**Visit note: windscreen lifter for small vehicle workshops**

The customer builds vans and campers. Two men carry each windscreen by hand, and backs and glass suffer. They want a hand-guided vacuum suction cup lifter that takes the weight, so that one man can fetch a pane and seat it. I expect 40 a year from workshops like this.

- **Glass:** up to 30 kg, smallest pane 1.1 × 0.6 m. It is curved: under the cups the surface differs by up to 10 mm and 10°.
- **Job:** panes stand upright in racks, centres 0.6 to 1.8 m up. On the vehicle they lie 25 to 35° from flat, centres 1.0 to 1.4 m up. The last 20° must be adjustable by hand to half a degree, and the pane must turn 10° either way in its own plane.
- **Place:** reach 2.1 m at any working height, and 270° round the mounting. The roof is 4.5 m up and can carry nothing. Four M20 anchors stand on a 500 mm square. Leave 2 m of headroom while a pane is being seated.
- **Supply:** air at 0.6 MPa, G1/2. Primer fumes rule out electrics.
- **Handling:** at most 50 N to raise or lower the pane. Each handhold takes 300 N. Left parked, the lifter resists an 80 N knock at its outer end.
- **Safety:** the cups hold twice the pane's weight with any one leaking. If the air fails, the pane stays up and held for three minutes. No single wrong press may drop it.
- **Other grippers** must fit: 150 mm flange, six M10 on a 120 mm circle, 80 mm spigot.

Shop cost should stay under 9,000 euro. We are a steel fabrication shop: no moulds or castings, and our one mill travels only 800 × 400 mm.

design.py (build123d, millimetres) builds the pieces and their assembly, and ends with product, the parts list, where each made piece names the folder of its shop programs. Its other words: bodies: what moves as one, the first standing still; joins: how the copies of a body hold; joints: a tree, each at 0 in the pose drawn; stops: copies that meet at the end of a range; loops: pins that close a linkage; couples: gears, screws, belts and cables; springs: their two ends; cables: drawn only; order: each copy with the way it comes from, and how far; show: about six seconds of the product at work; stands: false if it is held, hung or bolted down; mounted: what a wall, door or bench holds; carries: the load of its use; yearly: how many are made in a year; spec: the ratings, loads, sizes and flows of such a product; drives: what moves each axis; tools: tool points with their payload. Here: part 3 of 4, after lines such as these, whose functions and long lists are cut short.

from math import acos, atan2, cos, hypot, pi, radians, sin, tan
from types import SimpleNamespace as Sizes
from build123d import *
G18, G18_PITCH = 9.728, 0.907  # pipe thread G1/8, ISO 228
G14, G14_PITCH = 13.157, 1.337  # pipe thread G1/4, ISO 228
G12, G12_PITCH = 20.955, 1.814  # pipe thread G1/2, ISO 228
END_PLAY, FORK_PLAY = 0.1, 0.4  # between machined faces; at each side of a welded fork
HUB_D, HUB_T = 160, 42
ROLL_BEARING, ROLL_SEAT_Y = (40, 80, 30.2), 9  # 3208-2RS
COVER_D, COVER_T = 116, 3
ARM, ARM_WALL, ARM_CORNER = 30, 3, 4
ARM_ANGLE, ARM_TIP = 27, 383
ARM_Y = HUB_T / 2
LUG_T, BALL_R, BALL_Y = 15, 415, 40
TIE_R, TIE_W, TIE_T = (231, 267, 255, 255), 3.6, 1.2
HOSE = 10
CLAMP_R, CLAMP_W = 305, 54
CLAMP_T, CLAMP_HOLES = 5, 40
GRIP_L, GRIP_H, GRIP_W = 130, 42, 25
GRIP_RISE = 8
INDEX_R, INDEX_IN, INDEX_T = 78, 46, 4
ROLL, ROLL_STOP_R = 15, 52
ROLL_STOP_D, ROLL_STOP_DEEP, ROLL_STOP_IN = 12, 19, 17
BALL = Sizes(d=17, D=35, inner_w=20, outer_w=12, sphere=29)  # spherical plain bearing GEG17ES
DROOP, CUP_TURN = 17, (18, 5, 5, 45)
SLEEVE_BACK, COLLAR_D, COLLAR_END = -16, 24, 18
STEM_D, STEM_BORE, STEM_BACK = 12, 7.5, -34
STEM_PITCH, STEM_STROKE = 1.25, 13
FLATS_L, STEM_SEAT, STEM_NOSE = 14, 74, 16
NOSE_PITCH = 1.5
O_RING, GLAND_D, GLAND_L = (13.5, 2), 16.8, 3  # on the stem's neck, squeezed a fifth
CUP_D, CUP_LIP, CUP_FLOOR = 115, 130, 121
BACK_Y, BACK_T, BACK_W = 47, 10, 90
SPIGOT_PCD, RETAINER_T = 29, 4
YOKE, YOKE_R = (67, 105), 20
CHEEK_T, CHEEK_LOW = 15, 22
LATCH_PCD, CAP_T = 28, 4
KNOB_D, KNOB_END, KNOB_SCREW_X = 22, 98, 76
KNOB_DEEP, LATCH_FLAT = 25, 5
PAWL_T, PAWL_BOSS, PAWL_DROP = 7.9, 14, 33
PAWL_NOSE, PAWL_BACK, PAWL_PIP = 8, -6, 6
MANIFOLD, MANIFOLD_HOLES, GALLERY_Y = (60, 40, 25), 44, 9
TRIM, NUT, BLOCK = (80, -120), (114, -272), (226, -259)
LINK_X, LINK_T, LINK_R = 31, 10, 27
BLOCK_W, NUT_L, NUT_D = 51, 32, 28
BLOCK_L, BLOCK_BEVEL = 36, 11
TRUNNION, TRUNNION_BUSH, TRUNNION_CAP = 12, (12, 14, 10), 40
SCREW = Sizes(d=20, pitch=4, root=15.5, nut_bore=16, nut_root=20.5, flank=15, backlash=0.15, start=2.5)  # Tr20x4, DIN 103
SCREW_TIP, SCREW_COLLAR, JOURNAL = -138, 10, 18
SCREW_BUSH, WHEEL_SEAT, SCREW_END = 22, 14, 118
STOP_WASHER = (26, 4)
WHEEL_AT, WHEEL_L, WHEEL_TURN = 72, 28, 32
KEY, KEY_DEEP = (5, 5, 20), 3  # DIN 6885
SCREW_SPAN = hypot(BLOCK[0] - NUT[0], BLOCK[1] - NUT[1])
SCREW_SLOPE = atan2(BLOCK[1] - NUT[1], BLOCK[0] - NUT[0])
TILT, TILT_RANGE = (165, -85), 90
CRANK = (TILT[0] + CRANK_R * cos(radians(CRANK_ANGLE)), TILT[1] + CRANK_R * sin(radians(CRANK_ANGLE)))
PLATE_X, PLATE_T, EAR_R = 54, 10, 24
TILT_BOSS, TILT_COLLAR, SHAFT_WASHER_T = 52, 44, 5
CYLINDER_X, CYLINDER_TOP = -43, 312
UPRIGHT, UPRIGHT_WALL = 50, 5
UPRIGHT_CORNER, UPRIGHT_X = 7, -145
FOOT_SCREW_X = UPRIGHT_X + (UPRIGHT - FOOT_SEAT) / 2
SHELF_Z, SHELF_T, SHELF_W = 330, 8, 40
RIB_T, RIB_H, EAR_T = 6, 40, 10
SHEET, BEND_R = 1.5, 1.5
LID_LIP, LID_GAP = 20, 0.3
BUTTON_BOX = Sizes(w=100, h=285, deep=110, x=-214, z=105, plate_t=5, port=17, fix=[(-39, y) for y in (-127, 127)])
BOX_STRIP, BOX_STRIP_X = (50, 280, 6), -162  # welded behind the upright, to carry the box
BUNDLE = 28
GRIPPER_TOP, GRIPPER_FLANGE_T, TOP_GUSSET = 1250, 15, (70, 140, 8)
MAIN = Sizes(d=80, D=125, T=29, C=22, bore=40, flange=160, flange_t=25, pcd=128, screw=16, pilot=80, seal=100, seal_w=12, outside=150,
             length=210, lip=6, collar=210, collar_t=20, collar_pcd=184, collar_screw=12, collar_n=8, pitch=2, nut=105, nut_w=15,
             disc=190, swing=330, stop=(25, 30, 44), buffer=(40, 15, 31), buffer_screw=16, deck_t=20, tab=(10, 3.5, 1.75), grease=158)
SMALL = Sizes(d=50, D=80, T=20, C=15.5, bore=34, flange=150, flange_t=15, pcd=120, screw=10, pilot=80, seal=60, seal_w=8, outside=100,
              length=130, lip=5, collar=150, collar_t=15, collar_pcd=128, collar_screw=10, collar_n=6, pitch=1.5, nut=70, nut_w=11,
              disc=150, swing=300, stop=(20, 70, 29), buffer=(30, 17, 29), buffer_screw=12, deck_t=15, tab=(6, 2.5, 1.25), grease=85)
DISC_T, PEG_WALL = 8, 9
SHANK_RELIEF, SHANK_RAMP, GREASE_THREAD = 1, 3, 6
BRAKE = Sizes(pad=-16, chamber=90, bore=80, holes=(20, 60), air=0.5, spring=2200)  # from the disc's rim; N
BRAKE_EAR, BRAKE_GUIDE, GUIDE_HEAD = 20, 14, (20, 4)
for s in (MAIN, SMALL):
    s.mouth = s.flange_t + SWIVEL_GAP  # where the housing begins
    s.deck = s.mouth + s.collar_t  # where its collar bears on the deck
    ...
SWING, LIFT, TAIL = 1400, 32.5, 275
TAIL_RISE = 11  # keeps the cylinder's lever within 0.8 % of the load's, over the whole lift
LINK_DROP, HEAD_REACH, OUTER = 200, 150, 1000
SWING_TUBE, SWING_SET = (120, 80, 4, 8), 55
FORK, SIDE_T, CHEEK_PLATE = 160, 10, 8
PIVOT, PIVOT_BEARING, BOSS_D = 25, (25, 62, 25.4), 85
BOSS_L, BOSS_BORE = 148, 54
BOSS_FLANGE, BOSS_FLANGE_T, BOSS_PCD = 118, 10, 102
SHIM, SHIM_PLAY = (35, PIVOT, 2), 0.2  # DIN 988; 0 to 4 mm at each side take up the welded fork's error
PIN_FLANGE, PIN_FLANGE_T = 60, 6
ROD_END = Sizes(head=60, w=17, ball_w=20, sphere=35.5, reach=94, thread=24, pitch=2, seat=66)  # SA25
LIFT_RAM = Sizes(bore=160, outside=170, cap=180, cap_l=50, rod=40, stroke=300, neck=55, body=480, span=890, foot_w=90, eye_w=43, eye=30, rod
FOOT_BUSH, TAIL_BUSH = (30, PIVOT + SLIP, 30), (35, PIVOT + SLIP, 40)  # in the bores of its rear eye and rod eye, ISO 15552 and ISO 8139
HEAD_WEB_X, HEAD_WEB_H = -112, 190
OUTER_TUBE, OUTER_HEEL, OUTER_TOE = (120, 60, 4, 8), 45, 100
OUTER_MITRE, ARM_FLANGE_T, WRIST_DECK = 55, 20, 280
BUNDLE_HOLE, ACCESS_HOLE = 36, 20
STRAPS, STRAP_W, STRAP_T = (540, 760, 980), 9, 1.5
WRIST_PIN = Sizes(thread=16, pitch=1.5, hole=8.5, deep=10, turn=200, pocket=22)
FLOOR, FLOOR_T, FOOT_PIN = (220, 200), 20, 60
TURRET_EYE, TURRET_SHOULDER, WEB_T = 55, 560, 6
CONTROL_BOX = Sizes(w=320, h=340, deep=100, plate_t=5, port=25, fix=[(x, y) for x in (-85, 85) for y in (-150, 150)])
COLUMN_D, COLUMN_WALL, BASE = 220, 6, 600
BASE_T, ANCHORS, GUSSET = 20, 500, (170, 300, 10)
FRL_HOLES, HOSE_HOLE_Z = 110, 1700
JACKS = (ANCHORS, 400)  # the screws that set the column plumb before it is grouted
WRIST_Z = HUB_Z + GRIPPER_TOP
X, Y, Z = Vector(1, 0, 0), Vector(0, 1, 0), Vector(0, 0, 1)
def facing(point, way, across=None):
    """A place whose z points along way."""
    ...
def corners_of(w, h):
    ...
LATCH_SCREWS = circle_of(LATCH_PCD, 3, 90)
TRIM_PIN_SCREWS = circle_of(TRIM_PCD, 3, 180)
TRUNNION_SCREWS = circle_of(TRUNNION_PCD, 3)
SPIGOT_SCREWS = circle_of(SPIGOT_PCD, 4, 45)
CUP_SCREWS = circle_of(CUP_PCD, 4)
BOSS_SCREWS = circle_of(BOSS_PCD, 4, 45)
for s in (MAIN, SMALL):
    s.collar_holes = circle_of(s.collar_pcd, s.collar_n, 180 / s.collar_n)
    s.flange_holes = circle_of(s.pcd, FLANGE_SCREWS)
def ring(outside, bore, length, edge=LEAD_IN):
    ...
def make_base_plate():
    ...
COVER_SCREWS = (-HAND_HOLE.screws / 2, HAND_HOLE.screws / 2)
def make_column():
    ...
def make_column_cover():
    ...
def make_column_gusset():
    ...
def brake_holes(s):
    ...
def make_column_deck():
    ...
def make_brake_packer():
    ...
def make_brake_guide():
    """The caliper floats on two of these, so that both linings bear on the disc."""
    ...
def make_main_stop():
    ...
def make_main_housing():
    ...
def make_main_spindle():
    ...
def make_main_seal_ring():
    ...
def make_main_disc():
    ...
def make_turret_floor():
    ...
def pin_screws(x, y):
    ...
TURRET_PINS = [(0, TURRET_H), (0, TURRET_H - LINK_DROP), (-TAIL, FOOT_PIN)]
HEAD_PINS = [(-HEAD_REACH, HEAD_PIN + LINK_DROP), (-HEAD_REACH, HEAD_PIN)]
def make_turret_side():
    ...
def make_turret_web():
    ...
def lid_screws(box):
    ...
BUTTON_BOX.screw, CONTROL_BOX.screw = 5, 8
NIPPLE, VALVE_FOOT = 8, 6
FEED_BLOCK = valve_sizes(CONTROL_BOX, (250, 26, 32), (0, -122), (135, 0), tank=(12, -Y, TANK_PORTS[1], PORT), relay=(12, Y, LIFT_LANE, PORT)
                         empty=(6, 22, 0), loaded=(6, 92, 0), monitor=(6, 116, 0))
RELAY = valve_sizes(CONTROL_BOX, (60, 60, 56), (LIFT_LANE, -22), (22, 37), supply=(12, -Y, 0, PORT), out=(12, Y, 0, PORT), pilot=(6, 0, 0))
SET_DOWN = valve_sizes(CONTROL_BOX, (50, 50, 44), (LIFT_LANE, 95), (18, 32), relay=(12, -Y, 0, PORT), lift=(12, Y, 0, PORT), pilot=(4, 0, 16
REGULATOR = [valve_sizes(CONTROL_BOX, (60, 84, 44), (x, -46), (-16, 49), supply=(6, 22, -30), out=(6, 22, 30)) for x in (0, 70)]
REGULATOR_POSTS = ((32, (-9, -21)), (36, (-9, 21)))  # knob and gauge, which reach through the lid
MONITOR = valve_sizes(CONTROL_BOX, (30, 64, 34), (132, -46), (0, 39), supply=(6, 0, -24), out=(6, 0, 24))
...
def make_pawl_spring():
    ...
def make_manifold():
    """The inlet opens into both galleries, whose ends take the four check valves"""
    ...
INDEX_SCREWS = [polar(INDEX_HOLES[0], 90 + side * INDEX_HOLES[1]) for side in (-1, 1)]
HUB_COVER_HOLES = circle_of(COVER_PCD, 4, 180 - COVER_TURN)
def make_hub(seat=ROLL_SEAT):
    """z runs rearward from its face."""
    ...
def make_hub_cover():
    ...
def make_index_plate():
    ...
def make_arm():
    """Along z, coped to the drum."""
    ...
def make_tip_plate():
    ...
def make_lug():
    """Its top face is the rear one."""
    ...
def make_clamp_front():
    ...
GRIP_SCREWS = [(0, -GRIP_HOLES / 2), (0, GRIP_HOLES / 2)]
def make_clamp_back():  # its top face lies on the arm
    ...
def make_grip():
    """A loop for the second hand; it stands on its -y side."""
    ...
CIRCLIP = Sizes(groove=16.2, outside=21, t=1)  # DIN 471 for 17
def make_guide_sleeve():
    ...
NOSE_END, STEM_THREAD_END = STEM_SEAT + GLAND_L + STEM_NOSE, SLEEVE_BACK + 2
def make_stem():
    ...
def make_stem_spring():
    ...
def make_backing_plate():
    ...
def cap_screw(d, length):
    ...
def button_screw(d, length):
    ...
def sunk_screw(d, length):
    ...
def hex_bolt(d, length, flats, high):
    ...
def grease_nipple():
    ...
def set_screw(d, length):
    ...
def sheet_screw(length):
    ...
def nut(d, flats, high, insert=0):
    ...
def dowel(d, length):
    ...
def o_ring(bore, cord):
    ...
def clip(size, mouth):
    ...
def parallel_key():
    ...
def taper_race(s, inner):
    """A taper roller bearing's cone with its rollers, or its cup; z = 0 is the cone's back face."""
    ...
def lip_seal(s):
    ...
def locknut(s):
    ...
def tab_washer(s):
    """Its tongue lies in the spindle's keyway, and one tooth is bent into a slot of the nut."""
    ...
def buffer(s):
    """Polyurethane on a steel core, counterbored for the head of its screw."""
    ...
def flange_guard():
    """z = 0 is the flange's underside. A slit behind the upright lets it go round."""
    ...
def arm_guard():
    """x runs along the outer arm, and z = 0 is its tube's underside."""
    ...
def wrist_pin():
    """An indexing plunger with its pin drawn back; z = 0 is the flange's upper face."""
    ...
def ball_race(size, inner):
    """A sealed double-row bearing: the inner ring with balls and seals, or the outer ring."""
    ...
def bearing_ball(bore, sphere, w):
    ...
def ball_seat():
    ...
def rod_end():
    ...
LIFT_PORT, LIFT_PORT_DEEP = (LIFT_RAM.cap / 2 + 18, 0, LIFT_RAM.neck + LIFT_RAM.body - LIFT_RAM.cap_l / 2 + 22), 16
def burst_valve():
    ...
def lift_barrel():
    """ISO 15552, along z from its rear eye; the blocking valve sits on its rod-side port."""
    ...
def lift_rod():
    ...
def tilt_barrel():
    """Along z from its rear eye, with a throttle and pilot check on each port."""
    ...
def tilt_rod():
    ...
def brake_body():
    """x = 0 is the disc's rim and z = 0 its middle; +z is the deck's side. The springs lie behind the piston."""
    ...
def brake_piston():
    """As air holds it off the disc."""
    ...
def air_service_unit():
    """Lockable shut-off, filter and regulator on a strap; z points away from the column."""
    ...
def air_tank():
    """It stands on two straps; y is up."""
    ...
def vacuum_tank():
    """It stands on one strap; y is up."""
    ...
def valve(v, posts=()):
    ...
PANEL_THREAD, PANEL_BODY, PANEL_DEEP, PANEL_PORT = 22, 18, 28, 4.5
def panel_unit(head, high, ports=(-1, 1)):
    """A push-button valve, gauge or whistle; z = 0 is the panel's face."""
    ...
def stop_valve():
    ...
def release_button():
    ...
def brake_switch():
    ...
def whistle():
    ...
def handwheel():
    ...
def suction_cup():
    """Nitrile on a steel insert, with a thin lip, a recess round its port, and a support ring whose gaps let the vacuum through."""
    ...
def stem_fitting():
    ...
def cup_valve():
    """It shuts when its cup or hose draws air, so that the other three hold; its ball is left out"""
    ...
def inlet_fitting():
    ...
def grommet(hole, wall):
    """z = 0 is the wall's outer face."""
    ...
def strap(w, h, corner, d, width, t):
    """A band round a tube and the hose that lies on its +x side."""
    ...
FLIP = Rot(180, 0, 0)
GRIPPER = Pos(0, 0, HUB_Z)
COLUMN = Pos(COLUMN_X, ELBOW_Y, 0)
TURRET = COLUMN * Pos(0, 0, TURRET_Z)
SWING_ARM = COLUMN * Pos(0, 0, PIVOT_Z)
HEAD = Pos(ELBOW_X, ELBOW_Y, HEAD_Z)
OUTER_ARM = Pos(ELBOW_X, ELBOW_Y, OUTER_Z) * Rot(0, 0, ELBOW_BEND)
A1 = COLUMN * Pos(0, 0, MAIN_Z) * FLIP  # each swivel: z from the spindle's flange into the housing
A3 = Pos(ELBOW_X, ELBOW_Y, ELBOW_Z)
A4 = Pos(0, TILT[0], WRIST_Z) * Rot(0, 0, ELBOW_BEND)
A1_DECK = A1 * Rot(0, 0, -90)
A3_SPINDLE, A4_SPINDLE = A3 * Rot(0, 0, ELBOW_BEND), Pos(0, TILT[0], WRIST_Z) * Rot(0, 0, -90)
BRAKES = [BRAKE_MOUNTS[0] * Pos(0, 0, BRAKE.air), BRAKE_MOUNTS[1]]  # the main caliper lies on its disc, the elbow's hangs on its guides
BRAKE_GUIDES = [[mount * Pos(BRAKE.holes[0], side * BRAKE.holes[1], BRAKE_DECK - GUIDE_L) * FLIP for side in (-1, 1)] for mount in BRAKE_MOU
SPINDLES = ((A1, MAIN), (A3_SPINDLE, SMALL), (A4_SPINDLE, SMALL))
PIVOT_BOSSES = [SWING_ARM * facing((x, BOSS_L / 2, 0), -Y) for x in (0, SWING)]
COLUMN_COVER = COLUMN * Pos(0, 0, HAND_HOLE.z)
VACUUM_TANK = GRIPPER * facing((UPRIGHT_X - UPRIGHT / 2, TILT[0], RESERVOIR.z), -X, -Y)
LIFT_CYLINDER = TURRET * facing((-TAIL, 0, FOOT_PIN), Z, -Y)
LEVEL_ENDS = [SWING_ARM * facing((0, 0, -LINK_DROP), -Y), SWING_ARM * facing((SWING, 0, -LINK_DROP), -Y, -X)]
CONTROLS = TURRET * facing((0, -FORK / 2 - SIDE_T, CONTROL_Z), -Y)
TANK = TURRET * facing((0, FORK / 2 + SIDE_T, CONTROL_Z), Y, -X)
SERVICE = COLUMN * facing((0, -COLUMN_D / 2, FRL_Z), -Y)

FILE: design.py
BUTTONS = GRIPPER * facing((BUTTON_BOX.x, TILT[0] + UPRIGHT / 2 + BOX_STRIP[2], BUTTON_BOX.z), Y, -X)
TILT_CYLINDER = GRIPPER * facing((CYLINDER_X, TILT[0], CYLINDER_TOP), (0, CRANK[0] - TILT[0], CRANK[1] - CYLINDER_TOP))
SCREW_WAY = Vector(0, cos(SCREW_SLOPE), sin(SCREW_SLOPE))
SCREW_BLOCK = GRIPPER * facing((0, *BLOCK), SCREW_WAY, -X)
NUT_BLOCK = SCREW_BLOCK * Pos(0, 0, -SCREW_SPAN)
SCREW_TURN = 180 - WHEEL_TURN
WHEEL = SCREW_BLOCK * Rot(0, 0, SCREW_TURN)
NUT_TURN = SCREW_TURN + 360 * (NUT_GROOVE - SCREW_SPAN - SCREW_GROOVE - SCREW.pitch / 2) / SCREW.pitch  # its thread meets the screw's
HUB = GRIPPER * facing((0, 0, 0), Y, -X)  # z rearward, y up
ARM_ANGLES = (ARM_ANGLE, 180 - ARM_ANGLE, 180 + ARM_ANGLE, -ARM_ANGLE)
ARMS = [GRIPPER * Pos(0, ARM_Y, 0) * Rot(0, -a, 0) for a in ARM_ANGLES]  # x along the arm
HOSE_SIDE = (-1, 1, -1, 1)  # each hose lies on the side toward the frame's waist
CUP_WAY = Vector(0, -cos(radians(DROOP)), -sin(radians(DROOP)))
BALLS = [(arm * Pos(BALL_R, BALL_Y - ARM_Y, 0)).position for arm in ARMS]
CUPS = [facing(centre, CUP_WAY) * Rot(0, 0, turn) for centre, turn in zip(BALLS, CUP_TURN)]
CLAMP = ARMS[3] * Pos(CLAMP_R, 0, 0)
SIDES = (-1, 1)


def across(x, place=(0, 0), side=1):
    """On the gripper at x, looking outward on that side; place is (y, z)."""
    return GRIPPER * facing((side * x, *place), X * side, Y * side)


def side_plates(x, t, place=(0, 0)):
    return [GRIPPER * facing((at, *place), X) for at in (-x - t, x)]


def arm_plates(frame, gap, t, x=0):
    return [frame * facing((x, y, 0), -Y) for y in (-gap / 2, gap / 2 + t)]


def inward(frame, place, gap):
    """From both inner faces of a fork toward its middle."""
    return [frame * facing((place[0], side * gap / 2, place[1]), Y * -side) for side in SIDES]


def at(frame, places, z=0, flip=False):
    return [frame * Pos(x, y, z) * (FLIP if flip else Pos()) for x, y in places]


def races(frame, s):
    return [frame * Pos(0, 0, s.first), frame * Pos(0, 0, s.last) * FLIP]


def seals(frame, s):
    return [frame * Pos(0, 0, s.mouth + 1), frame * Pos(0, 0, s.mouth + s.length - 1) * FLIP]


def lid_place(frame, box):
    return frame * Pos(0, 0, box.deep + SHEET + BEND_R) * Rot(0, 180, 0)


def wall_ways(hole):
    return [frame * facing((out.X * box.w / 2, along, z) if out.X else (along, out.Y * box.h / 2, z), out) for frame, box in BOXES for out, along, z, d in box.ways if d == hole]


def copies(piece, *groups):
    return [place * piece for group in groups for place in (group if isinstance(group, list) else [group])]


PIVOT_PINS = [frame * facing((x, -FORK / 2 - SIDE_T, z), -Y) for frame, pins in ((TURRET, TURRET_PINS), (HEAD, HEAD_PINS)) for x, z in pins]
TAIL_PIN = SWING_ARM * facing((-TAIL, -SWING_TUBE[1] / 2 - CHEEK_PLATE, TAIL_RISE), -Y)
PIVOT_BEARINGS = [place for x in (0, SWING) for place in inward(SWING_ARM, (x, 0), BOSS_L)]
PEGS = [frame * Pos(s.peg, 0, 0) for frame, s in SPINDLES]
FORKS = [*[(TURRET, pin) for pin in TURRET_PINS], *[(HEAD, pin) for pin in HEAD_PINS]]
BOXES = ((CONTROLS, CONTROL_BOX), (BUTTONS, BUTTON_BOX))
VALVES = {id(v): frame * Pos(*v.at, v.base) for frame, box in BOXES for v in box.valves}
PANEL_Z = BUTTON_BOX.deep + SHEET + BEND_R
PANEL = {name: BUTTONS * Pos(*place, PANEL_Z) for name, place in PANEL_AT.items()}
EYE_PINS = [across(CYLINDER_X + EARS / 2, (TILT[0], CYLINDER_TOP)), across(FRAME_X, CRANK)]
TRIM_PIN_AT = across(FRAME_X, TRIM, -1)
TRUNNIONS = [across(FRAME_X, BLOCK, -1) * Rot(0, 0, 180), across(FRAME_X, BLOCK)]
LATCH_BUSHES = [across(YOKE_X, YOKE, side) for side in SIDES]
MANIFOLD_AT = HUB * Pos(0, 0, BACK_Y + BACK_T)
CUP_VALVES = [MANIFOLD_AT * outlet for outlet in OUTLETS]
CLAMP_BACK = CLAMP * facing((0, ARM / 2 + CLAMP_T, 0), -Y)
CLAMP_FRONT = CLAMP * facing((0, -ARM / 2, 0), -Y)
PAWL_SPRING_AT = GRIPPER * facing((0, YOKE[0] + PAWL_BACK, YOKE[1] - PAWL_DROP), Y)
FLANGE_UNDERSIDE = Pos(0, TILT[0], WRIST_Z - GRIPPER_FLANGE_T)
ARM_UNDERSIDE = OUTER_ARM * Pos(0, 0, -OUTER_TUBE[0] / 2)
GUARD_SCREWS_AT = [frame * Pos(*seat) * FLIP for frame, seats in ((ARM_UNDERSIDE, ARM_GUARD_SEATS), (FLANGE_UNDERSIDE, FLANGE_GUARD_SEATS)) for seat in seats]

if __name__ == "__main__":
    assembly = Compound(children=[
        COLUMN * make_base_plate(),  # Base plate-1
        *copies(hex_bolt(16, 40, 24, 10), at(COLUMN, corners_of(*JACKS), 40)),  # Levelling screw
        COLUMN * Pos(0, 0, BASE_T) * make_column(),  # Column-1
        *copies(make_column_gusset(), [COLUMN * Rot(0, 0, a) * facing((COLUMN_D / 2, GUSSET[2] / 2, BASE_T), -Y) for a in (45, 135, 225, 315)]),  # Column gusset
        A1_DECK * Pos(0, 0, MAIN.deck) * make_column_deck(),  # Column deck-1
        A1 * Pos(-MAIN.stop_x, 0, MAIN.deck) * FLIP * make_main_stop(),  # Main stop-1
        SERVICE * air_service_unit(),  # Air service unit-1
        *copies(cap_screw(6, 12), at(SERVICE, [(0, side * FRL_HOLES / 2) for side in SIDES], 4)),  # Service unit screw
        COLUMN_COVER * make_column_cover(),  # Column cover-1
        *copies(button_screw(5, 8), [COLUMN_COVER * facing((COLUMN_D / 2 + SHEET, 0, z), X) for z in COVER_SCREWS]),  # Column cover screw
        A1 * Pos(0, 0, MAIN.mouth) * make_main_housing(),  # Main housing-1
        *copies(cap_screw(12, 35), at(A1, MAIN.collar_holes, MAIN.mouth, True)),  # Main housing screw
        *copies(taper_race(MAIN, False), races(A1, MAIN)),  # Main bearing cup
        *copies(taper_race(MAIN, True), races(A1, MAIN)),  # Main bearing cone
        *copies(lip_seal(MAIN), seals(A1, MAIN)),  # Main seal
        A1 * make_main_spindle(),  # Main spindle-1
        A1 * Pos(0, 0, MAIN.last) * make_main_seal_ring(),  # Main seal ring-1
        A1 * Pos(0, 0, MAIN.nut_at) * tab_washer(MAIN),  # Main tab washer-1
        A1 * Pos(0, 0, MAIN.nut_at + MAIN.tab[2]) * locknut(MAIN),  # Main locknut-1
        *copies(grease_nipple(), [a * facing((s.outside / 2, 0, s.mouth + s.grease), X) for a, s in ((A1, MAIN), (A3, SMALL), (A4, SMALL))]),  # Grease nipple
        A1 * Pos(0, 0, -DISC_T) * make_main_disc(),  # Main disc-1
        PEGS[0] * buffer(MAIN),  # Main buffer-1
        PEGS[0] * Pos(0, 0, MAIN.buffer[1]) * cap_screw(16, 40),  # Main buffer screw-1
        *copies(buffer(SMALL), PEGS[1:]),  # Stop buffer
        PEGS[1] * Pos(0, 0, SMALL.buffer[1]) * cap_screw(12, 40),  # Elbow buffer screw-1
        PEGS[2] * Pos(0, 0, SMALL.buffer[1]) * cap_screw(12, 30),  # Wrist buffer screw-1
        *copies(brake_body(), BRAKES),  # Brake
        *copies(brake_piston(), [brake * Pos(BRAKE.pad, 0, 0) for brake in BRAKES]),  # Brake piston
        *copies(make_brake_packer(), at(A1_DECK, brake_holes(MAIN), SMALL.deck)),  # Brake packer
        *copies(make_brake_guide(), *BRAKE_GUIDES),  # Brake guide
        *copies(cap_screw(8, 55), [guide * Pos(0, 0, GUIDE_HEAD[1]) for guide in BRAKE_GUIDES[0]]),  # Main brake screw
        *copies(cap_screw(8, 40), [guide * Pos(0, 0, GUIDE_HEAD[1]) for guide in BRAKE_GUIDES[1]]),  # Elbow brake screw
        TURRET * Pos(0, 0, -FLOOR_T) * make_turret_floor(),  # Turret floor-1
        *copies(cap_screw(16, 50), at(TURRET, MAIN.flange_holes)),  # Turret screw
        *copies(make_turret_side(), arm_plates(TURRET, FORK, SIDE_T)),  # Turret side
        TURRET * facing((FLOOR[0] / 2 - 14 - WEB_T, 0, 0), X) * make_turret_web(),  # Turret web-1
        TANK * air_tank(),  # Air tank-1
        *copies(cap_screw(8, 12), at(TANK, CONTROL_BOX.fix, 4)),  # Tank screw
        CONTROLS * make_control_box(),  # Control box-1
        CONTROLS * Pos(0, 0, SHEET) * make_control_plate(),  # Control plate-1
        *copies(cap_screw(8, 16), at(CONTROLS, CONTROL_BOX.fix, SHEET + CONTROL_BOX.plate_t)),  # Control box screw
        VALVES[id(FEED_BLOCK)] * valve(FEED_BLOCK),  # Feed block-1
        *copies(valve(REGULATOR[0], REGULATOR_POSTS), [VALVES[id(v)] for v in REGULATOR]),  # Balance regulator
        VALVES[id(SELECTOR)] * valve(SELECTOR),  # Selector valve-1
        VALVES[id(MONITOR)] * valve(MONITOR, MONITOR_POSTS),  # Supply monitor-1
        VALVES[id(LOAD_SENSOR)] * valve(LOAD_SENSOR),  # Load sensor-1
        VALVES[id(SET_DOWN)] * valve(SET_DOWN),  # Set-down valve-1
        VALVES[id(RELAY)] * valve(RELAY),  # Relay valve-1
        VALVES[id(ARM_COUPLING)] * valve(ARM_COUPLING),  # Arm coupling-1
        *copies(cap_screw(4, 10), at(CONTROLS, valve_holes(CONTROL_BOX), SHEET + CONTROL_BOX.plate_t + VALVE_FOOT)),  # Control valve screw
        lid_place(CONTROLS, CONTROL_BOX) * make_control_lid(),  # Control lid-1
        *copies(sheet_screw(9.5), [frame * facing(out * (box.w / 2 + SHEET + LID_GAP) + Vector(0, y, z), out) for frame, box in BOXES for out, y, z in lid_screws(box)]),  # Lid screw
        *copies(grommet(10, SHEET), wall_ways(10)),  # Small grommet
        *copies(grommet(16, SHEET), wall_ways(16)),  # Hose grommet
        *copies(grommet(BUNDLE + 4, SHEET), wall_ways(BUNDLE + 4)),  # Bundle grommet
        *copies(grommet(ACCESS_HOLE, COLUMN_WALL + 0.7), [COLUMN * facing((0, side * COLUMN_D / 2, HOSE_HOLE_Z), Y * side) for side in SIDES]),  # Column grommet
        OUTER_ARM * Pos(0, 0, OUTER_TUBE[0] / 2) * grommet(BUNDLE_HOLE, OUTER_TUBE[2]),  # Arm grommet-1
        SWING_ARM * facing((0, 0, 0), X, Z) * make_swing_tube(),  # Swing tube-1
        *copies(strap(*SWING_TUBE[:2], SWING_TUBE[3], BUNDLE + 1, STRAP_W, STRAP_T), [SWING_ARM * facing((x, 0, 0), X, Z) for x in STRAPS]),  # Bundle strap
        *copies(make_root_cheek(), arm_plates(SWING_ARM, SWING_TUBE[1], CHEEK_PLATE)),  # Root cheek
        *copies(make_nose_cheek(), arm_plates(SWING_ARM, SWING_TUBE[1], CHEEK_PLATE, SWING)),  # Nose cheek
        *copies(make_pivot_boss(), PIVOT_BOSSES),  # Pivot boss
        *copies(cap_screw(8, 20), *[at(boss, BOSS_SCREWS, BOSS_SEAT + BOSS_FLANGE_T) for boss in PIVOT_BOSSES]),  # Boss screw
        *copies(ball_race(PIVOT_BEARING, False), PIVOT_BEARINGS),  # Pivot bearing outer
        *copies(ball_race(PIVOT_BEARING, True), PIVOT_BEARINGS),  # Pivot bearing inner
        *copies(make_bearing_spacer(), *[inward(SWING_ARM, (x, 0), SHIMMED) for x in (0, SWING)]),  # Bearing spacer
        *copies(ring(*SHIM, 0), *[inward(frame, pin, FORK - 2 * SHIM_PLAY) for frame, pin in FORKS]),  # Fork shim
        *copies(make_pivot_pin(), PIVOT_PINS),  # Pivot pin
        TAIL_PIN * make_tail_pin(),  # Tail pin-1
        *copies(cap_screw(6, 14), *[at(pin, pin_screws(0, 0), PIN_FLANGE_T) for pin in (*PIVOT_PINS, TAIL_PIN)]),  # Pin screw
        SWING_ARM * facing((0, 0, -LINK_DROP), X) * make_level_link(),  # Level link-1
        LEVEL_ENDS[0] * rod_end(),  # Rod end-1
        LEVEL_ENDS[1] * rod_end(),  # Left rod end-1
        LEVEL_ENDS[0] * bearing_ball(PIVOT, ROD_END.sphere, ROD_END.ball_w),  # Rod end ball-1
        LEVEL_ENDS[1] * bearing_ball(PIVOT, ROD_END.sphere, ROD_END.ball_w),  # Left rod end ball-1
        LEVEL_ENDS[0] * facing((ROD_END.seat, 0, 0), -X) * nut(24, 36, 12),  # Rod end nut-1
        LEVEL_ENDS[1] * facing((ROD_END.seat, 0, 0), -X) * nut(24, 36, 12),  # Left rod end nut-1
        *copies(make_link_spacer(), *[inward(SWING_ARM, (x, -LINK_DROP), SHIMMED) for x in (0, SWING)]),  # Link spacer
        LIFT_CYLINDER * lift_barrel(),  # Lift cylinder-1
        LIFT_CYLINDER * lift_rod(),  # Lift rod-1
        LIFT_CYLINDER * Pos(*LIFT_PORT) * burst_valve(),  # Burst valve-1
        *copies(ring(*FOOT_BUSH), inward(TURRET, TURRET_PINS[2], LIFT_RAM.foot_w)),  # Foot bush
        SWING_ARM * facing((-TAIL, -TAIL_BUSH[2] / 2, TAIL_RISE), Y) * ring(*TAIL_BUSH),  # Tail bush-1
        *copies(make_foot_spacer(), inward(TURRET, TURRET_PINS[2], SHIMMED)),  # Foot spacer
        *copies(make_tail_spacer(), inward(SWING_ARM, TAIL_EYE, TAIL_FORK)),  # Tail spacer
        A3 * Pos(0, 0, SMALL.deck) * make_head_deck(),  # Head deck-1
        *copies(make_head_side(), arm_plates(HEAD, FORK, SIDE_T)),  # Head side
        HEAD * facing((HEAD_WEB_X, 0, 0), X) * make_head_web(),  # Head web-1
        *copies(make_swivel_stop(), [a * Pos(-SMALL.stop_x, 0, SMALL.deck) * FLIP for a in (A3, A4)]),  # Swivel stop
        *copies(make_swivel_housing(), [a * Pos(0, 0, SMALL.mouth) for a in (A3, A4)]),  # Swivel housing
        *copies(cap_screw(10, 30), *[at(a, SMALL.collar_holes, SMALL.deck + SMALL.deck_t) for a in (A3, A4)]),  # Swivel housing screw
        *copies(taper_race(SMALL, False), races(A3, SMALL), races(A4, SMALL)),  # Swivel bearing cup
        *copies(taper_race(SMALL, True), races(A3, SMALL), races(A4, SMALL)),  # Swivel bearing cone
        *copies(lip_seal(SMALL), seals(A3, SMALL), seals(A4, SMALL)),  # Swivel seal
        *copies(make_swivel_spindle(), A3_SPINDLE, A4_SPINDLE),  # Swivel spindle
        *copies(make_swivel_seal_ring(), [a * Pos(0, 0, SMALL.last) for a in (A3, A4)]),  # Swivel seal ring
        *copies(tab_washer(SMALL), [a * Pos(0, 0, SMALL.nut_at) for a in (A3_SPINDLE, A4_SPINDLE)]),  # Swivel tab washer
        *copies(locknut(SMALL), [a * Pos(0, 0, SMALL.nut_at + SMALL.tab[2]) for a in (A3_SPINDLE, A4_SPINDLE)]),  # Swivel locknut
        A3_SPINDLE * Pos(0, 0, -DISC_T) * make_elbow_disc(),  # Elbow disc-1
        A3_SPINDLE * Pos(0, 0, -DISC_T - ARM_FLANGE_T) * make_arm_flange(),  # Arm flange-1
        *copies(cap_screw(10, 40), at(A3_SPINDLE, SMALL.flange_holes, -DISC_T - ARM_FLANGE_T, True)),  # Arm flange screw
        OUTER_ARM * facing((0, 0, 0), X, Z) * make_outer_tube(),  # Outer tube-1
        OUTER_ARM * facing((-OUTER_HEEL, 0, 0), -X, Z) * make_outer_cap(),  # Outer cap-1
        A4 * Pos(0, 0, SMALL.deck) * make_wrist_deck(),  # Wrist deck-1
        Pos(0, TILT[0], WRIST_Z - GRIPPER_FLANGE_T) * make_gripper_flange(),  # Gripper flange-1
        *copies(cap_screw(10, 30), at(A4_SPINDLE, SMALL.flange_holes, -GRIPPER_FLANGE_T, True)),  # Gripper flange screw
        ARM_UNDERSIDE * arm_guard(),  # Arm guard-1
        FLANGE_UNDERSIDE * flange_guard(),  # Flange guard-1
        *copies(button_screw(4, 8), GUARD_SCREWS_AT),  # Guard screw
        FLANGE_UNDERSIDE * Pos(*WRIST_PIN_AT, GRIPPER_FLANGE_T) * wrist_pin(),  # Wrist pin-1
        GRIPPER * facing((UPRIGHT_X + UPRIGHT / 2, TILT[0] - TOP_GUSSET[2] / 2, GRIPPER_TOP - GRIPPER_FLANGE_T), Y) * make_top_gusset(),  # Top gusset-1
        GRIPPER * Pos(UPRIGHT_X, TILT[0], 0) * make_upright(),  # Upright-1
        GRIPPER * facing((UPRIGHT_X - UPRIGHT / 2, *TILT), X, Z) * make_foot_block(),  # Foot block-1
        GRIPPER * Pos(UPRIGHT_X + UPRIGHT / 2, TILT[0], SHELF_Z) * make_shelf(),  # Shelf-1
        *copies(make_shelf_rib(), arm_plates(GRIPPER * Pos(UPRIGHT_X + UPRIGHT / 2, TILT[0], SHELF_Z + SHELF_T), SHELF_W - 2 * RIB_T - 4, RIB_T)),  # Shelf rib
        *copies(make_cylinder_ear(), [across(CYLINDER_X + x, (TILT[0], CYLINDER_TOP)) for x in (-EARS / 2, EARS / 2 - EAR_T)]),  # Cylinder ear
        GRIPPER * make_handle(),  # Handle-1
        BUTTONS * Pos(BUTTON_BOX.x - BOX_STRIP_X, 0, -BOX_STRIP[2]) * make_box_strip(),  # Box strip-1
        VACUUM_TANK * vacuum_tank(),  # Vacuum tank-1
        *copies(cap_screw(6, 12), at(VACUUM_TANK, [(0, y) for y in RESERVOIR_SCREWS], 4)),  # Vacuum tank screw
        BUTTONS * make_button_box(),  # Button box-1
        BUTTONS * Pos(0, 0, SHEET) * make_button_plate(),  # Button plate-1
        *copies(button_screw(5, 12), at(BUTTONS, BUTTON_BOX.fix, SHEET + BUTTON_BOX.plate_t)),  # Button box screw
        VALVES[id(GRIPPER_COUPLING)] * valve(GRIPPER_COUPLING),  # Gripper coupling-1
        VALVES[id(TILT_VALVE)] * valve(TILT_VALVE),  # Tilt valve-1
        VALVES[id(EJECTOR)] * valve(EJECTOR),  # Ejector-1
        VALVES[id(VACUUM_SWITCH)] * valve(VACUUM_SWITCH),  # Vacuum switch-1

        VALVES[id(VACUUM_VALVE)] * valve(VACUUM_VALVE),  # Vacuum valve-1
        *copies(cap_screw(4, 10), at(BUTTONS, valve_holes(BUTTON_BOX), SHEET + BUTTON_BOX.plate_t + VALVE_FOOT)),  # Gripper valve screw
        lid_place(BUTTONS, BUTTON_BOX) * make_button_lid(),  # Button lid-1
        PANEL["stop"] * stop_valve(),  # Stop valve-1
        *copies(panel_unit(29, 10), [PANEL[name] for name in ("set down", "tilt down", "tilt up", "grip")]),  # Push button
        PANEL["release"] * release_button(),  # Release button-1
        PANEL["brake"] * brake_switch(),  # Brake switch-1
        PANEL["gauge"] * panel_unit(42, 20, [0]),  # Vacuum gauge-1
        PANEL["whistle"] * whistle(),  # Whistle-1
        *copies(nut(PANEL_THREAD, 26, 4), [place * Pos(0, 0, -SHEET) * FLIP for place in PANEL.values()]),  # Panel nut
        across(0, TILT) * make_tilt_shaft(),  # Tilt shaft-1
        GRIPPER * facing((FOOT_SCREW_X, TILT[0] + UPRIGHT / 2, TILT[1]), Y) * cap_screw(8, 35),  # Foot screw-1
        across(SHAFT_X, TILT) * make_shaft_washer(),  # Shaft washer-1
        across(SHAFT_X + SHAFT_WASHER_T, TILT) * button_screw(10, 20),  # Shaft screw-1
        *copies(make_tilt_plate(), side_plates(PLATE_X, PLATE_T)),  # Tilt plate
        across(-FRAME_X, TILT) * make_tilt_boss(),  # Tilt boss-1
        *copies(make_tilt_bush(), [across(FRAME_X, TILT, side) for side in SIDES]),  # Tilt bush
        TILT_CYLINDER * tilt_barrel(),  # Tilt cylinder-1
        TILT_CYLINDER * tilt_rod(),  # Tilt rod-1
        EYE_PINS[0] * make_eye_pin(),  # Eye pin-1
        EYE_PINS[1] * make_crank_pin(),  # Crank pin-1
        *copies(clip(E_CLIP, 10.5), [pin * Pos(0, 0, -grip - E_CLIP.play - 0.025 - E_CLIP.t) * Rot(0, 0, 180) for pin, grip in zip(EYE_PINS, (EARS, 2 * FRAME_X))]),  # Pin clip
        across(PLATE_X - 0.2, CRANK) * FLIP * make_crank_spacer(),  # Crank spacer-1
        *copies(make_carrier_link(), side_plates(LINK_X, LINK_T)),  # Carrier link
        *copies(make_link_boss(), [across(PAD_X, TRIM, side) for side in SIDES]),  # Link boss
        *copies(make_boss_ring(), [across(PAD_X, TRIM, side) for side in SIDES]),  # Boss ring
        *copies(make_nut_pad(), [across(PAD_X, NUT, side) for side in SIDES]),  # Nut pad
        *copies(make_trim_bush(), [across(BOSS_X, TRIM, side) for side in SIDES]),  # Trim bush
        across(FORK_PLAY - PAD_X, TRIM) * make_trim_spacer(),  # Trim spacer-1
        TRIM_PIN_AT * make_trim_pin(),  # Trim pin-1
        *copies(make_trim_washer(), across(FRAME_X + FORK_PLAY, TRIM), WHEEL * Pos(0, 0, SCREW_TIP) * FLIP),  # Trim washer
        *copies(button_screw(6, 14), across(FRAME_X + FORK_PLAY + STOP_WASHER[1], TRIM), WHEEL * Pos(0, 0, SCREW_TIP - STOP_WASHER[1]) * FLIP),  # Washer screw
        *copies(cap_screw(4, 12), at(TRIM_PIN_AT, TRIM_PIN_SCREWS, CAP_T), *[at(pin, TRUNNION_SCREWS, CAP_T) for pin in TRUNNIONS]),  # Cap screw
        NUT_BLOCK * make_nut_block(),  # Nut block-1
        NUT_BLOCK * Rot(0, 0, NUT_TURN) * make_trim_nut(),  # Trim nut-1
        *copies(dowel(TRUNNION, 26), [across(LINK_X + LINK_T - 26, NUT, side) for side in SIDES]),  # Nut trunnion
        *copies(ring(TRUNNION_BUSH[1], TRUNNION + 0.03, TRUNNION_BUSH[2], 0.3), [across(x, place, side) for x, place in ((LINK_X - 2, NUT), (BLOCK_W / 2 - TRUNNION_BUSH[2], BLOCK)) for side in SIDES]),  # Trunnion bush
        SCREW_BLOCK * make_bearing_block(),  # Bearing block-1
        SCREW_BLOCK * facing((0, BLOCK_W / 2, 0), Y) * set_screw(8, 8),  # Grease plug-1
        *copies(make_screw_bush(), [SCREW_BLOCK * turn * Pos(0, 0, BLOCK_L / 2) for turn in (FLIP, Pos())]),  # Screw bush
        *copies(make_trunnion_pin(), TRUNNIONS),  # Trunnion pin
        *copies(make_trunnion_spacer(), [across(BLOCK_W / 2 + FORK_PLAY, BLOCK, side) for side in SIDES]),  # Trunnion spacer
        WHEEL * make_trim_screw(),  # Trim screw-1
        WHEEL * Pos(0, 0, THRUST) * make_wheel_sleeve(),  # Wheel sleeve-1
        WHEEL * facing((WHEEL_SEAT / 2 - KEY_DEEP, 0, KEY_AT), X, Z) * parallel_key(),  # Wheel key-1
        WHEEL * Pos(0, 0, WHEEL_AT) * handwheel(),  # Handwheel-1
        WHEEL * Pos(0, 0, WHEEL_AT + WHEEL_L) * ring(20, 10.5, 2, 0),  # Wheel washer-1
        WHEEL * Pos(0, 0, WHEEL_AT + WHEEL_L + 2) * nut(10, 16, 8.4, 3),  # Wheel nut-1
        HUB * Pos(0, 0, BACK_Y) * make_back_plate(),  # Back plate-1
        HUB * make_spigot(),  # Spigot-1
        *copies(sunk_screw(6, 20), at(MANIFOLD_AT, SPIGOT_SCREWS)),  # Spigot screw
        HUB * Pos(0, 0, ROLL_SEAT_Y) * ball_race(ROLL_BEARING, False),  # Roll bearing outer-1
        HUB * Pos(0, 0, ROLL_SEAT_Y) * ball_race(ROLL_BEARING, True),  # Roll bearing inner-1
        HUB * Pos(0, 0, ROLL_SEAT_Y) * FLIP * make_retainer(),  # Retainer-1
        HUB * Pos(0, 0, ROLL_SEAT_Y - RETAINER_T) * FLIP * button_screw(8, 16),  # Retainer screw-1
        *copies(make_yoke_cheek(), side_plates(BACK_W / 2, CHEEK_T, YOKE)),  # Yoke cheek
        across(0, YOKE) * make_hood(),  # Hood-1
        *copies(make_latch_bush(), LATCH_BUSHES),  # Latch bush
        *copies(button_screw(4, 12), *[at(bush, LATCH_SCREWS, CAP_T) for bush in LATCH_BUSHES]),  # Latch bush screw
        across(0, YOKE) * make_latch_shaft(),  # Latch shaft-1
        across(0, YOKE) * make_latch_knob(),  # Latch knob-1
        across(-PAWL_T / 2, YOKE) * make_pawl(),  # Pawl-1
        GRIPPER * facing((KNOB_SCREW_X, YOKE[0], YOKE[1] - LATCH_FLAT - 6), -Z) * set_screw(4, 6),  # Knob screw-1
        PAWL_SPRING_AT * make_pawl_spring(),  # Pawl spring-1
        MANIFOLD_AT * make_manifold(),  # Manifold-1
        *copies(cap_screw(5, 30), at(MANIFOLD_AT, MANIFOLD_SCREWS, MANIFOLD[2])),  # Manifold screw
        *copies(cup_valve(), CUP_VALVES),  # Cup valve
        MANIFOLD_AT * Pos(0, 0, MANIFOLD[2]) * inlet_fitting(),  # Inlet fitting-1
        HUB * make_hub(),  # Hub-1
        HUB * make_hub_cover(),  # Hub cover-1
        *copies(button_screw(6, 12), at(HUB, HUB_COVER_HOLES, -COVER_T, True)),  # Cover screw
        HUB * Pos(0, 0, HUB_T) * make_index_plate(),  # Index plate-1
        *copies(sunk_screw(4, 12), at(HUB, INDEX_SCREWS, HUB_T + INDEX_T)),  # Index screw
        HUB * Pos(0, -ROLL_STOP_R, HUB_T - ROLL_STOP_IN) * dowel(ROLL_STOP_D, 30),  # Roll stop pin-1
        *copies(make_arm(), [arm * facing((0, 0, 0), X, -Z) for arm in ARMS]),  # Arm
        *copies(make_tip_plate(), [arm * facing((ARM_TIP, 0, 0), X, -Z) for arm in ARMS]),  # Tip plate
        *copies(make_lug(), [arm * facing((BALL_R, BALL_Y - ARM_Y + BALL.outer_w / 2 - LUG_T, 0), Y) for arm in ARMS]),  # Lug
        *copies(strap(ARM, ARM, ARM_CORNER, HOSE, TIE_W, TIE_T), [arm * facing((r, 0, 0), X, Z * side) for arm, r, side in zip(ARMS, TIE_R, HOSE_SIDE)]),  # Cable tie
        CLAMP_FRONT * make_clamp_front(),  # Clamp front-1
        CLAMP_BACK * make_clamp_back(),  # Clamp back-1
        *copies(cap_screw(5, 40), at(CLAMP_BACK, corners_of(CLAMP_HOLES, CLAMP_HOLES), 0, True)),  # Clamp screw
        CLAMP * facing((-GRIP_W / 2, ARM / 2 + CLAMP_T + GRIP_H / 2, GRIP_RISE), X, -Z) * make_grip(),  # Grip-1
        *copies(sunk_screw(5, 12), at(CLAMP_BACK, GRIP_SCREWS, CLAMP_T)),  # Grip screw
        *copies(ball_seat(), [facing(centre, -Y) for centre in BALLS]),  # Ball seat
        *copies(bearing_ball(BALL.d, BALL.sphere, BALL.inner_w), CUPS),  # Ball
        *copies(make_guide_sleeve(), CUPS),  # Guide sleeve
        *copies(clip(CIRCLIP, 3), [cup * Pos(0, 0, -BALL.inner_w / 2 - CIRCLIP.t) for cup in CUPS]),  # Sleeve circlip
        *copies(make_stem_spring(), [cup * Pos(0, 0, COLLAR_END) for cup in CUPS]),  # Stem spring
        *copies(make_stem(), CUPS),  # Stem
        *copies(nut(STEM_D, 18, 6), [cup * Pos(0, 0, SLEEVE_BACK) * FLIP for cup in CUPS]),  # Stem nut
        *copies(stem_fitting(), [cup * Pos(0, 0, SLEEVE_BACK - 6) * FLIP for cup in CUPS]),  # Stem fitting
        *copies(o_ring(*O_RING), [cup * Pos(0, 0, STEM_SEAT + GLAND_L / 2) for cup in CUPS]),  # Stem seal
        *copies(make_backing_plate(), CUPS),  # Backing plate
        *copies(suction_cup(), CUPS),  # Suction cup
        *copies(sunk_screw(6, 25), *[at(cup, CUP_SCREWS, CUP_FLOOR) for cup in CUPS]),  # Cup screw
    ])


# ======== The product

YELLOW, PLATED, BRIGHT, BLACK = "#d4bc14 paint", "#b0a064 zinc steel", "zinc steel", "blackened steel"
S235, S355, C45, BRONZE, ALUMINIUM, DC01 = "mild steel S235", "structural steel S355", "steel C45", "phosphor bronze", "aluminium 6061-T6", "steel DC01"
ALLOY, WEAR = "alloy steel 42CrMo4", "wear steel 450 HB"  # both bought hardened and tempered


def made(material, finish, *names):
    return {name: {"folder": name.lower().replace(" ", "_"), "material": material, "finish": finish} for name in names}


def standard(size, *names, **more):
    return {name: {"bought": size, **more} for name in names}


def unit(name, grams, finish="aluminium", material=ALUMINIUM, **more):
    return {"bought": name, "grams": grams, "finish": finish, "material": material, **more}


def steel_unit(name, grams, **more):
    return unit(name, grams, "steel", "bearing steel 100Cr6", **more)


def thread(male, d, pitch, start, end):
    return {"male": male, "d": d, "pitch": pitch, "from": list(start), "to": list(end)}


def axial(male, d, pitch, start, end):
    return thread(male, d, pitch, (0, 0, start), (0, 0, end))


def n(name, *numbers):
    """n("Arm", 4): Arm-1 to Arm-4; n("Arm", 2, 3): Arm-2 to Arm-3."""
    first, last = (1, *numbers)[-2:]
    return [f"{name}-{k}" for k in range(first, last + 1)]


def one(*names, k=1):
    return [f"{name}-{k}" for name in names]


def joined(how, piece, *others):
    return [[piece, other, how] for group in others for other in ([group] if isinstance(group, str) else group)]


def paired(how, pieces, others):
    return [[a, b, how] for a, b in zip(pieces, others)]


def spot(frame, x=0, y=0, z=0):
    return [round(v, 3) for v in (frame * Pos(x, y, z)).position]


def way(frame, x, y, z):
    return [round(v, 5) for v in ((frame * Pos(x, y, z)).position - frame.position).normalized()]


def put(names, side=None, travel=0, **more):
    step = {"put": [names] if isinstance(names, str) else names, **more}
    return step if side is None else {**step, "from": list(Vector(side)), "travel": travel}


def group(name, side, travel, *steps, **more):
    return [{"group": name, "steps": list(steps)}, put("@" + name, side, travel, **more)]


def hinge(name, on, moves, point, axis, span=None, kind="hinge", **more):
    return {"name": name, "type": kind, "on": on, "moves": moves, "at": list(point), "axis": list(Vector(axis)), **({"range": list(span)} if span else {}), **more}


def slide(name, on, moves, point, axis, span, **more):
    return hinge(name, on, moves, point, axis, span, "slide", **more)


def hose(d, *runs, finish="black rubber"):
    """Each run: a body, a frame, and points (x, y, z, dx, dy, dz) in it."""
    return {"d": d, "finish": finish, "through": [[body, spot(frame, *p[:3]), way(frame, *p[3:])] for body, frame, *points in runs for p in points]}


LIFT_UNIT = "low-friction air cylinder ISO 15552 160 x 300, with rear eye, rod eye and piloted blocking valve"
TILT_UNIT = "round air cylinder 63 x 125, with rear eye, spherical rod eye, throttles and pilot checks"
BRAKE_UNIT = f"floating brake caliper for an 8 mm disc, with spring-applied, air-released cylinder, {BRAKE.spring} N, 80 bore, and quick exhaust"
MAIN_BEARING, SWIVEL_BEARING = "taper roller bearing 32016 X, 80 x 125 x 29", "taper roller bearing 32010 X, 50 x 80 x 20"
PIVOT_UNIT, ROLL_UNIT = "sealed double-row ball bearing 3305-2RS, 25 x 62 x 25.4", "sealed double-row ball bearing 3208-2RS, 40 x 80 x 30.2"
BALL_UNIT = "spherical plain bearing GEG17ES, 17 x 35 x 20"
ROD_END_UNIT, LEFT_ROD_END_UNIT = "rod end SA25, M24x2", "rod end SAL25, M24x2 left-hand"
ROD_END_THREAD = thread(True, ROD_END.thread, ROD_END.pitch, (37, 0, 0), (ROD_END.reach, 0, 0))
PANEL_THREADS = [axial(True, PANEL_THREAD, 1, 0, -12)]
PUSH_IN = dict(finish="black plastic", material="PBT-GF30")

pieces = {
    **made(S235, YELLOW, "Base plate", "Column", "Column gusset", "Column deck", "Main stop", "Turret floor", "Turret side", "Turret web", "Head deck", "Head side", "Head web",
           "Swivel stop", "Outer cap", "Wrist deck", "Gripper flange", "Top gusset", "Upright", "Foot block", "Shelf", "Shelf rib", "Cylinder ear", "Handle", "Box strip",
           "Tilt plate", "Tilt boss", "Carrier link", "Link boss", "Boss ring", "Nut pad", "Back plate", "Yoke cheek", "Hub", "Hub cover", "Arm", "Tip plate", "Lug"),
    **made(S355, YELLOW, "Main housing", "Swivel housing", "Swing tube", "Root cheek", "Nose cheek", "Pivot boss", "Level link", "Arm flange", "Outer tube",
           "Clamp front", "Clamp back"),
    **made(DC01, YELLOW, "Control box", "Control lid", "Button box", "Button lid", "Hood", "Column cover"),
    **made(C45, BLACK, "Main spindle", "Swivel spindle", "Main seal ring", "Swivel seal ring", "Trim screw", "Trim washer", "Retainer", "Spigot"),
    **made(WEAR, BLACK, "Pawl", "Index plate"),
    **made(C45, PLATED, "Tilt shaft", "Shaft washer", "Eye pin", "Crank pin", "Trim pin", "Latch shaft", "Latch knob", "Brake guide"),
    **made(ALLOY, PLATED, "Pivot pin", "Tail pin", "Trunnion pin"),
    **made(S235, PLATED, "Brake packer", "Bearing spacer", "Link spacer", "Foot spacer", "Tail spacer", "Crank spacer", "Trim spacer", "Nut block", "Bearing block",
           "Trunnion spacer", "Wheel sleeve", "Backing plate"),
    **made(S355, BLACK, "Main disc", "Elbow disc"),
    **made(ALLOY, BRIGHT, "Stem"),
    **made(BRONZE, "bronze", "Tilt bush", "Trim bush", "Screw bush", "Latch bush", "Trim nut", "Guide sleeve"),
    **made(ALUMINIUM, "aluminium", "Control plate", "Button plate", "Manifold", "Grip"),
    **made("spring steel", BLACK, "Stem spring", "Pawl spring"),
    # Screws in parts that turn or shake are bought with a locking patch, and are listed plain
    **standard("ISO4762 M16x50", "Turret screw"),
    **standard("ISO4762 M16x40", "Main buffer screw"),
    **standard("ISO4762 M12x40", "Elbow buffer screw"),
    **standard("ISO4762 M12x35", "Main housing screw"),
    **standard("ISO4762 M12x30", "Wrist buffer screw"),
    **standard("ISO4762 M10x40", "Arm flange screw"),
    **standard("ISO4762 M10x30", "Swivel housing screw", "Gripper flange screw"),
    **standard("ISO4762 M8x55", "Main brake screw"),
    **standard("ISO4762 M8x40", "Elbow brake screw"),
    **standard("ISO4762 M8x35", "Foot screw"),
    **standard("ISO4762 M8x20", "Boss screw"),
    **standard("ISO4762 M8x16", "Control box screw"),
    **standard("ISO4762 M8x12", "Tank screw"),
    **standard("ISO4762 M6x14", "Pin screw"),
    **standard("ISO4762 M6x12", "Service unit screw", "Vacuum tank screw"),
    **standard("ISO4762 M5x40", "Clamp screw"),
    **standard("ISO4762 M5x30", "Manifold screw"),
    **standard("ISO4762 M4x12", "Cap screw", finish=PLATED),
    **standard("ISO4762 M4x10", "Control valve screw", "Gripper valve screw"),
    **standard("ISO4017 M16x40", "Levelling screw"),
    **standard("ISO7380 M10x20", "Shaft screw"),
    **standard("ISO7380 M8x16", "Retainer screw"),
    **standard("ISO7380 M6x14", "Washer screw", finish=BLACK),
    **standard("ISO7380 M6x12", "Cover screw", finish=PLATED),
    **standard("ISO7380 M5x12", "Button box screw"),
    **standard("ISO7380 M5x8", "Column cover screw"),
    **standard("ISO7380 M4x12", "Latch bush screw"),
    **standard("ISO7380 M4x8", "Guard screw"),
    **standard("ISO10642 M6x25", "Cup screw", finish=PLATED),
    **standard("ISO10642 M6x20", "Spigot screw"),
    **standard("ISO10642 M5x12", "Grip screw"),
    **standard("ISO10642 M4x12", "Index screw"),
    **standard("ISO4026 M8x8", "Grease plug", finish=BLACK),
    **standard("ISO4026 M4x6", "Knob screw"),
    **standard("TAPPING 4.2x9.5", "Lid screw"),
    **standard("ISO4035 M24x2", "Rod end nut"),
    **standard("ISO4035 M12x1.25", "Stem nut"),
    **standard("ISO7040 M10", "Wheel nut"),
    **standard("ISO7089 M10", "Wheel washer"),
    **standard("ISO2338 12x26", "Nut trunnion"),
    **standard("ISO2338 12x30", "Roll stop pin"),
    **standard("DIN6799 12", "Pin clip"),
    **standard("ORING 13.5x2", "Stem seal"),
    "Sleeve circlip": unit("circlip DIN 471 17 x 1", 1, BLACK, "spring steel", flexible=True),
    "Wheel key": unit("parallel key DIN 6885 A 5 x 5 x 20", 4, "steel", C45),
    # Bought bushes are oversize for an H7 bore, and are drawn as they sit in it
    "Trunnion bush": unit("wrapped bronze bush 12 x 14 x 10", 3, "bronze", BRONZE),
    "Foot bush": unit("oiled sintered bush 25 x 30 x 30", 44, "bronze", "sintered bronze"),
    "Tail bush": unit("oiled sintered bush 25 x 35 x 40", 125, "bronze", "sintered bronze"),
    "Main bearing cup": steel_unit(MAIN_BEARING, 450),
    "Main bearing cone": steel_unit(MAIN_BEARING, 820),
    "Swivel bearing cup": steel_unit(SWIVEL_BEARING, 130),
    "Swivel bearing cone": steel_unit(SWIVEL_BEARING, 240),
    "Pivot bearing outer": steel_unit(PIVOT_UNIT, 155),
    "Pivot bearing inner": steel_unit(PIVOT_UNIT, 195),
    "Roll bearing outer": steel_unit(ROLL_UNIT, 250),
    "Roll bearing inner": steel_unit(ROLL_UNIT, 330),
    "Ball seat": unit(BALL_UNIT, 35, BLACK, "bearing steel 100Cr6"),
    "Ball": steel_unit(BALL_UNIT, 50),
    "Rod end": unit(ROD_END_UNIT, 480, BRIGHT, C45, threads=[ROD_END_THREAD]),
    "Left rod end": unit(LEFT_ROD_END_UNIT, 480, BRIGHT, C45, threads=[{**ROD_END_THREAD, "left": True}]),
    "Rod end ball": steel_unit(ROD_END_UNIT, 70),
    "Left rod end ball": steel_unit(LEFT_ROD_END_UNIT, 70),
    "Left rod end nut": unit("thin nut ISO 4035 M24x2, left-hand", 60, BRIGHT, C45, threads=[{**axial(False, ROD_END.thread, ROD_END.pitch, 0, 12), "left": True}]),
    "Fork shim": unit("shim rings DIN 988 25 x 35, packed to suit", 7, "steel", "spring steel"),
    "Grease nipple": unit("grease nipple DIN 71412 A M6x1", 3, BRIGHT, C45, threads=[axial(True, GREASE_THREAD, 1, 0, -5.5)]),
    "Main seal": unit("radial shaft seal DIN 3760 100 x 125 x 12", 90, "black rubber", "rubber NBR"),
    "Swivel seal": unit("radial shaft seal DIN 3760 60 x 80 x 8", 30, "black rubber", "rubber NBR"),
    "Main locknut": unit("bearing locknut KM16, M80x2", 400, "steel", C45, threads=[axial(False, MAIN.d, MAIN.pitch, 0, MAIN.nut_w)]),
    "Swivel locknut": unit("bearing locknut KM10, M50x1.5", 150, "steel", C45, threads=[axial(False, SMALL.d, SMALL.pitch, 0, SMALL.nut_w)]),
    "Main tab washer": unit("tab washer DIN 5406 MB16", 46, "steel", DC01),
    "Swivel tab washer": unit("tab washer DIN 5406 MB10", 16, "steel", DC01),
    # Each buffer's screw clamps its steel core, which is drawn as one with the sleeve
    "Main buffer": unit("polyurethane stop buffer 40 x 31, 90 Shore A, on a steel core", 75, "black rubber", "TPU"),
    "Stop buffer": unit("polyurethane stop buffer 30 x 29, 90 Shore A, on a steel core", 42, "black rubber", "TPU"),
    # Each guard's screws clamp its hard back, which is drawn as one with the foam
    "Arm guard": unit("EPDM foam rubber 35 thick, cut to shape, on a 4 mm plastic back", 460, "black rubber", "rubber EPDM"),
    "Flange guard": unit("EPDM foam rubber 49 thick, cut to shape, on a 4 mm plastic back", 200, "black rubber", "rubber EPDM"),
    "Wrist pin": unit("indexing plunger M16x1.5 with rest position, 8 mm pin, 8 mm stroke", 100, BRIGHT, C45,
                      threads=[axial(True, WRIST_PIN.thread, WRIST_PIN.pitch, 0, -GRIPPER_FLANGE_T)]),
    "Brake": unit(BRAKE_UNIT, 2200, "dark grey paint"),
    "Brake piston": unit(BRAKE_UNIT, 400, "steel", C45),
    "Lift cylinder": unit(LIFT_UNIT, 13000, threads=[thread(False, G12, G12_PITCH, LIFT_PORT, (*LIFT_PORT[:2], LIFT_PORT[2] - LIFT_PORT_DEEP))]),
    "Lift rod": unit(LIFT_UNIT, 6500, "chrome", C45),
    "Burst valve": unit("hose-burst valve G1/2, shuts at 700 l/min, 12 mm push-in", 120, BRIGHT, "brass C360", threads=[axial(True, G12, G12_PITCH, 0, -12)]),
    "Tilt cylinder": unit(TILT_UNIT, 1500),
    "Tilt rod": unit(TILT_UNIT, 900, "chrome", C45),
    "Air service unit": unit("lockable shut-off, filter and regulator G1/2, 1 MPa", 1300, "light grey paint"),
    "Air tank": unit("air reservoir 4 l, 1 MPa, with inlet check valve and drain", 4200, "#1f4f9e paint", S235),
    "Vacuum tank": unit("vacuum reservoir 3 l", 1100, "#1f4f9e paint"),
    "Feed block": unit("air distributor, 5 push-in outlets", 450),
    "Balance regulator": unit("relieving precision regulator G1/4, 0.01 to 0.8 MPa, with gauge", 400, "light grey paint"),
    "Supply monitor": unit("pressure sequence valve 5/2 G1/8, set to 0.5 MPa, with whistle", 220, "light grey paint"),
    "Selector valve": unit("air-piloted 3/2 selector valve G1/8", 180, "light grey paint"),
    "Load sensor": unit("pressure sequence valve 3/2 G1/8, normally open, set to 0.36 MPa", 160, "light grey paint"),
    "Relay valve": unit("air-piloted relay regulator G1/2", 620, "light grey paint"),
    "Set-down valve": unit("air-piloted 3/2 valve G1/2, with a throttle in one port", 380, "light grey paint"),
    "Arm coupling": unit("multi-tube coupling, 7 ways, with push-in branches", 220, **PUSH_IN),
    "Gripper coupling": unit("multi-tube coupling, 7 ways", 80, **PUSH_IN),
    "Tilt valve": unit("air-piloted 5/3 valve G1/8, centre exhausted", 150, "light grey paint"),
    "Ejector": unit("vacuum ejector -85 kPa, with filter, check valve and pneumatic air saving", 180, "light grey paint"),
    "Vacuum switch": unit("vacuum-operated 5/2 valve, set to -60 kPa", 90, "light grey paint"),
    "Vacuum valve": unit("bistable air-piloted 2 x 3/2 valve G1/4, for vacuum and air", 140, "light grey paint"),
    "Stop valve": unit("latching mushroom push-button valve 3/2, normally open, 22 mm", 70, "#c0281e plastic", "PA6-GF30", threads=PANEL_THREADS),
    "Push button": unit("panel push-button valve 3/2, 22 mm", 45, "#1d8a3c plastic", "PA6-GF30", threads=PANEL_THREADS),
    "Release button": unit("shrouded panel push-button valve 3/2, 22 mm", 50, "#1f4f9e plastic", "PA6-GF30", threads=PANEL_THREADS),
    "Brake switch": unit("panel selector valve 3/2, two fixed positions, 22 mm", 50, "black plastic", "PA6-GF30", threads=PANEL_THREADS),
    "Vacuum gauge": unit("panel vacuum gauge 40 mm", 70, "white plastic", "ABS", threads=PANEL_THREADS),
    "Whistle": unit("panel air whistle, 22 mm", 30, BRIGHT, "brass C360", threads=PANEL_THREADS),
    "Panel nut": unit("panel nut M22x1", 4, BRIGHT, "brass C360", threads=[axial(False, PANEL_THREAD, 1, 0, 4)]),
    "Handwheel": unit("three-spoke handwheel 190 with handle, bore 14 with keyway", 620, "black plastic", "bakelite"),
    "Suction cup": unit("flat suction cup 115, nitrile on a steel insert", 260, "black rubber", "rubber NBR"),  # its screws clamp the insert, drawn as one with the rubber
    "Stem fitting": unit("push-in fitting for 10 mm hose, female M12x1.25 with thread sealant", 28, BRIGHT, "brass C360", threads=[axial(False, STEM_D, STEM_PITCH, 0, 13)]),
    "Cup valve": unit("self-closing vacuum check valve G1/8 with thread sealant, 10 mm push-in", 12, **PUSH_IN, threads=[axial(True, G18, G18_PITCH, 0, -6)]),
    "Inlet fitting": unit("push-in fitting for 10 mm hose, G1/4 with thread sealant", 22, BRIGHT, "brass C360", threads=[axial(True, G14, G14_PITCH, 0, -7)]),
    **{f"{name} grommet": unit(f"rubber grommet for a {hole} mm hole", 1 + hole // 8, "black rubber", "rubber EPDM")
       for name, hole in (("Small", 10), ("Hose", 16), ("Bundle", BUNDLE + 4), ("Column", ACCESS_HOLE), ("Arm", BUNDLE_HOLE))},
    "Bundle strap": unit("cable tie 9 x 530", 6, "black plastic", "PA6", flexible=True),
    "Cable tie": unit("cable tie 3.6 x 200", 1, "black plastic", "PA6", flexible=True),
}
pieces["Stem"]["threads"] = [axial(True, STEM_NOSE, NOSE_PITCH, STEM_SEAT + GLAND_L, NOSE_END), axial(True, STEM_D, STEM_PITCH, STEM_BACK, STEM_THREAD_END)]
pieces["Level link"]["threads"] = [axial(False, ROD_END.thread, ROD_END.pitch, ROD_END.seat, ROD_END.seat + LINK_THREAD),
                                   {**axial(False, ROD_END.thread, ROD_END.pitch, SWING - ROD_END.seat, SWING - ROD_END.seat - LINK_THREAD), "left": True}]
pieces["Backing plate"]["threads"] = [axial(False, STEM_NOSE, NOSE_PITCH, STEM_SEAT + GLAND_L, NOSE_END + 4)]
for name, s in (("Main spindle", MAIN), ("Swivel spindle", SMALL)):
    pieces[name]["threads"] = [axial(True, s.d, s.pitch, s.nut_at - 2, s.end)]

SPINDLE_PARTS = ("Swivel spindle", "Swivel seal ring", "Swivel tab washer", "Swivel locknut")
CONTROL_VALVES = one("Feed block", "Supply monitor", "Selector valve", "Load sensor", "Relay valve", "Set-down valve", "Arm coupling") + n("Balance regulator", 2)
GRIPPER_VALVES = one("Gripper coupling", "Tilt valve", "Ejector", "Vacuum switch", "Vacuum valve")
CONTROL_SCREWS, GRIPPER_SCREWS = n("Control valve screw", 2 * len(CONTROL_VALVES)), n("Gripper valve screw", 2 * len(GRIPPER_VALVES))
PANEL_UNITS, PANEL_NUTS = n("Push button", 4) + one("Stop valve", "Release button", "Brake switch", "Vacuum gauge", "Whistle"), n("Panel nut", len(PANEL))
CONTROL_GROMMETS = {"Small grommet-1": Z, "Small grommet-2": Z, "Small grommet-3": -Z, "Hose grommet-1": Z, "Hose grommet-2": -Z, "Bundle grommet-1": Z}  # and the side that each comes from
BUTTON_GROMMETS = {"Small grommet-4": X, "Small grommet-5": X, "Hose grommet-3": -Z, "Hose grommet-4": Z, "Bundle grommet-2": Z}
CUP_NUMBERS = (1, 2, 3, 4)

bodies = {
    "column": ["Base plate-1"],
    "main caliper": ["Brake-1"],
    "main brake": ["Brake piston-1"],
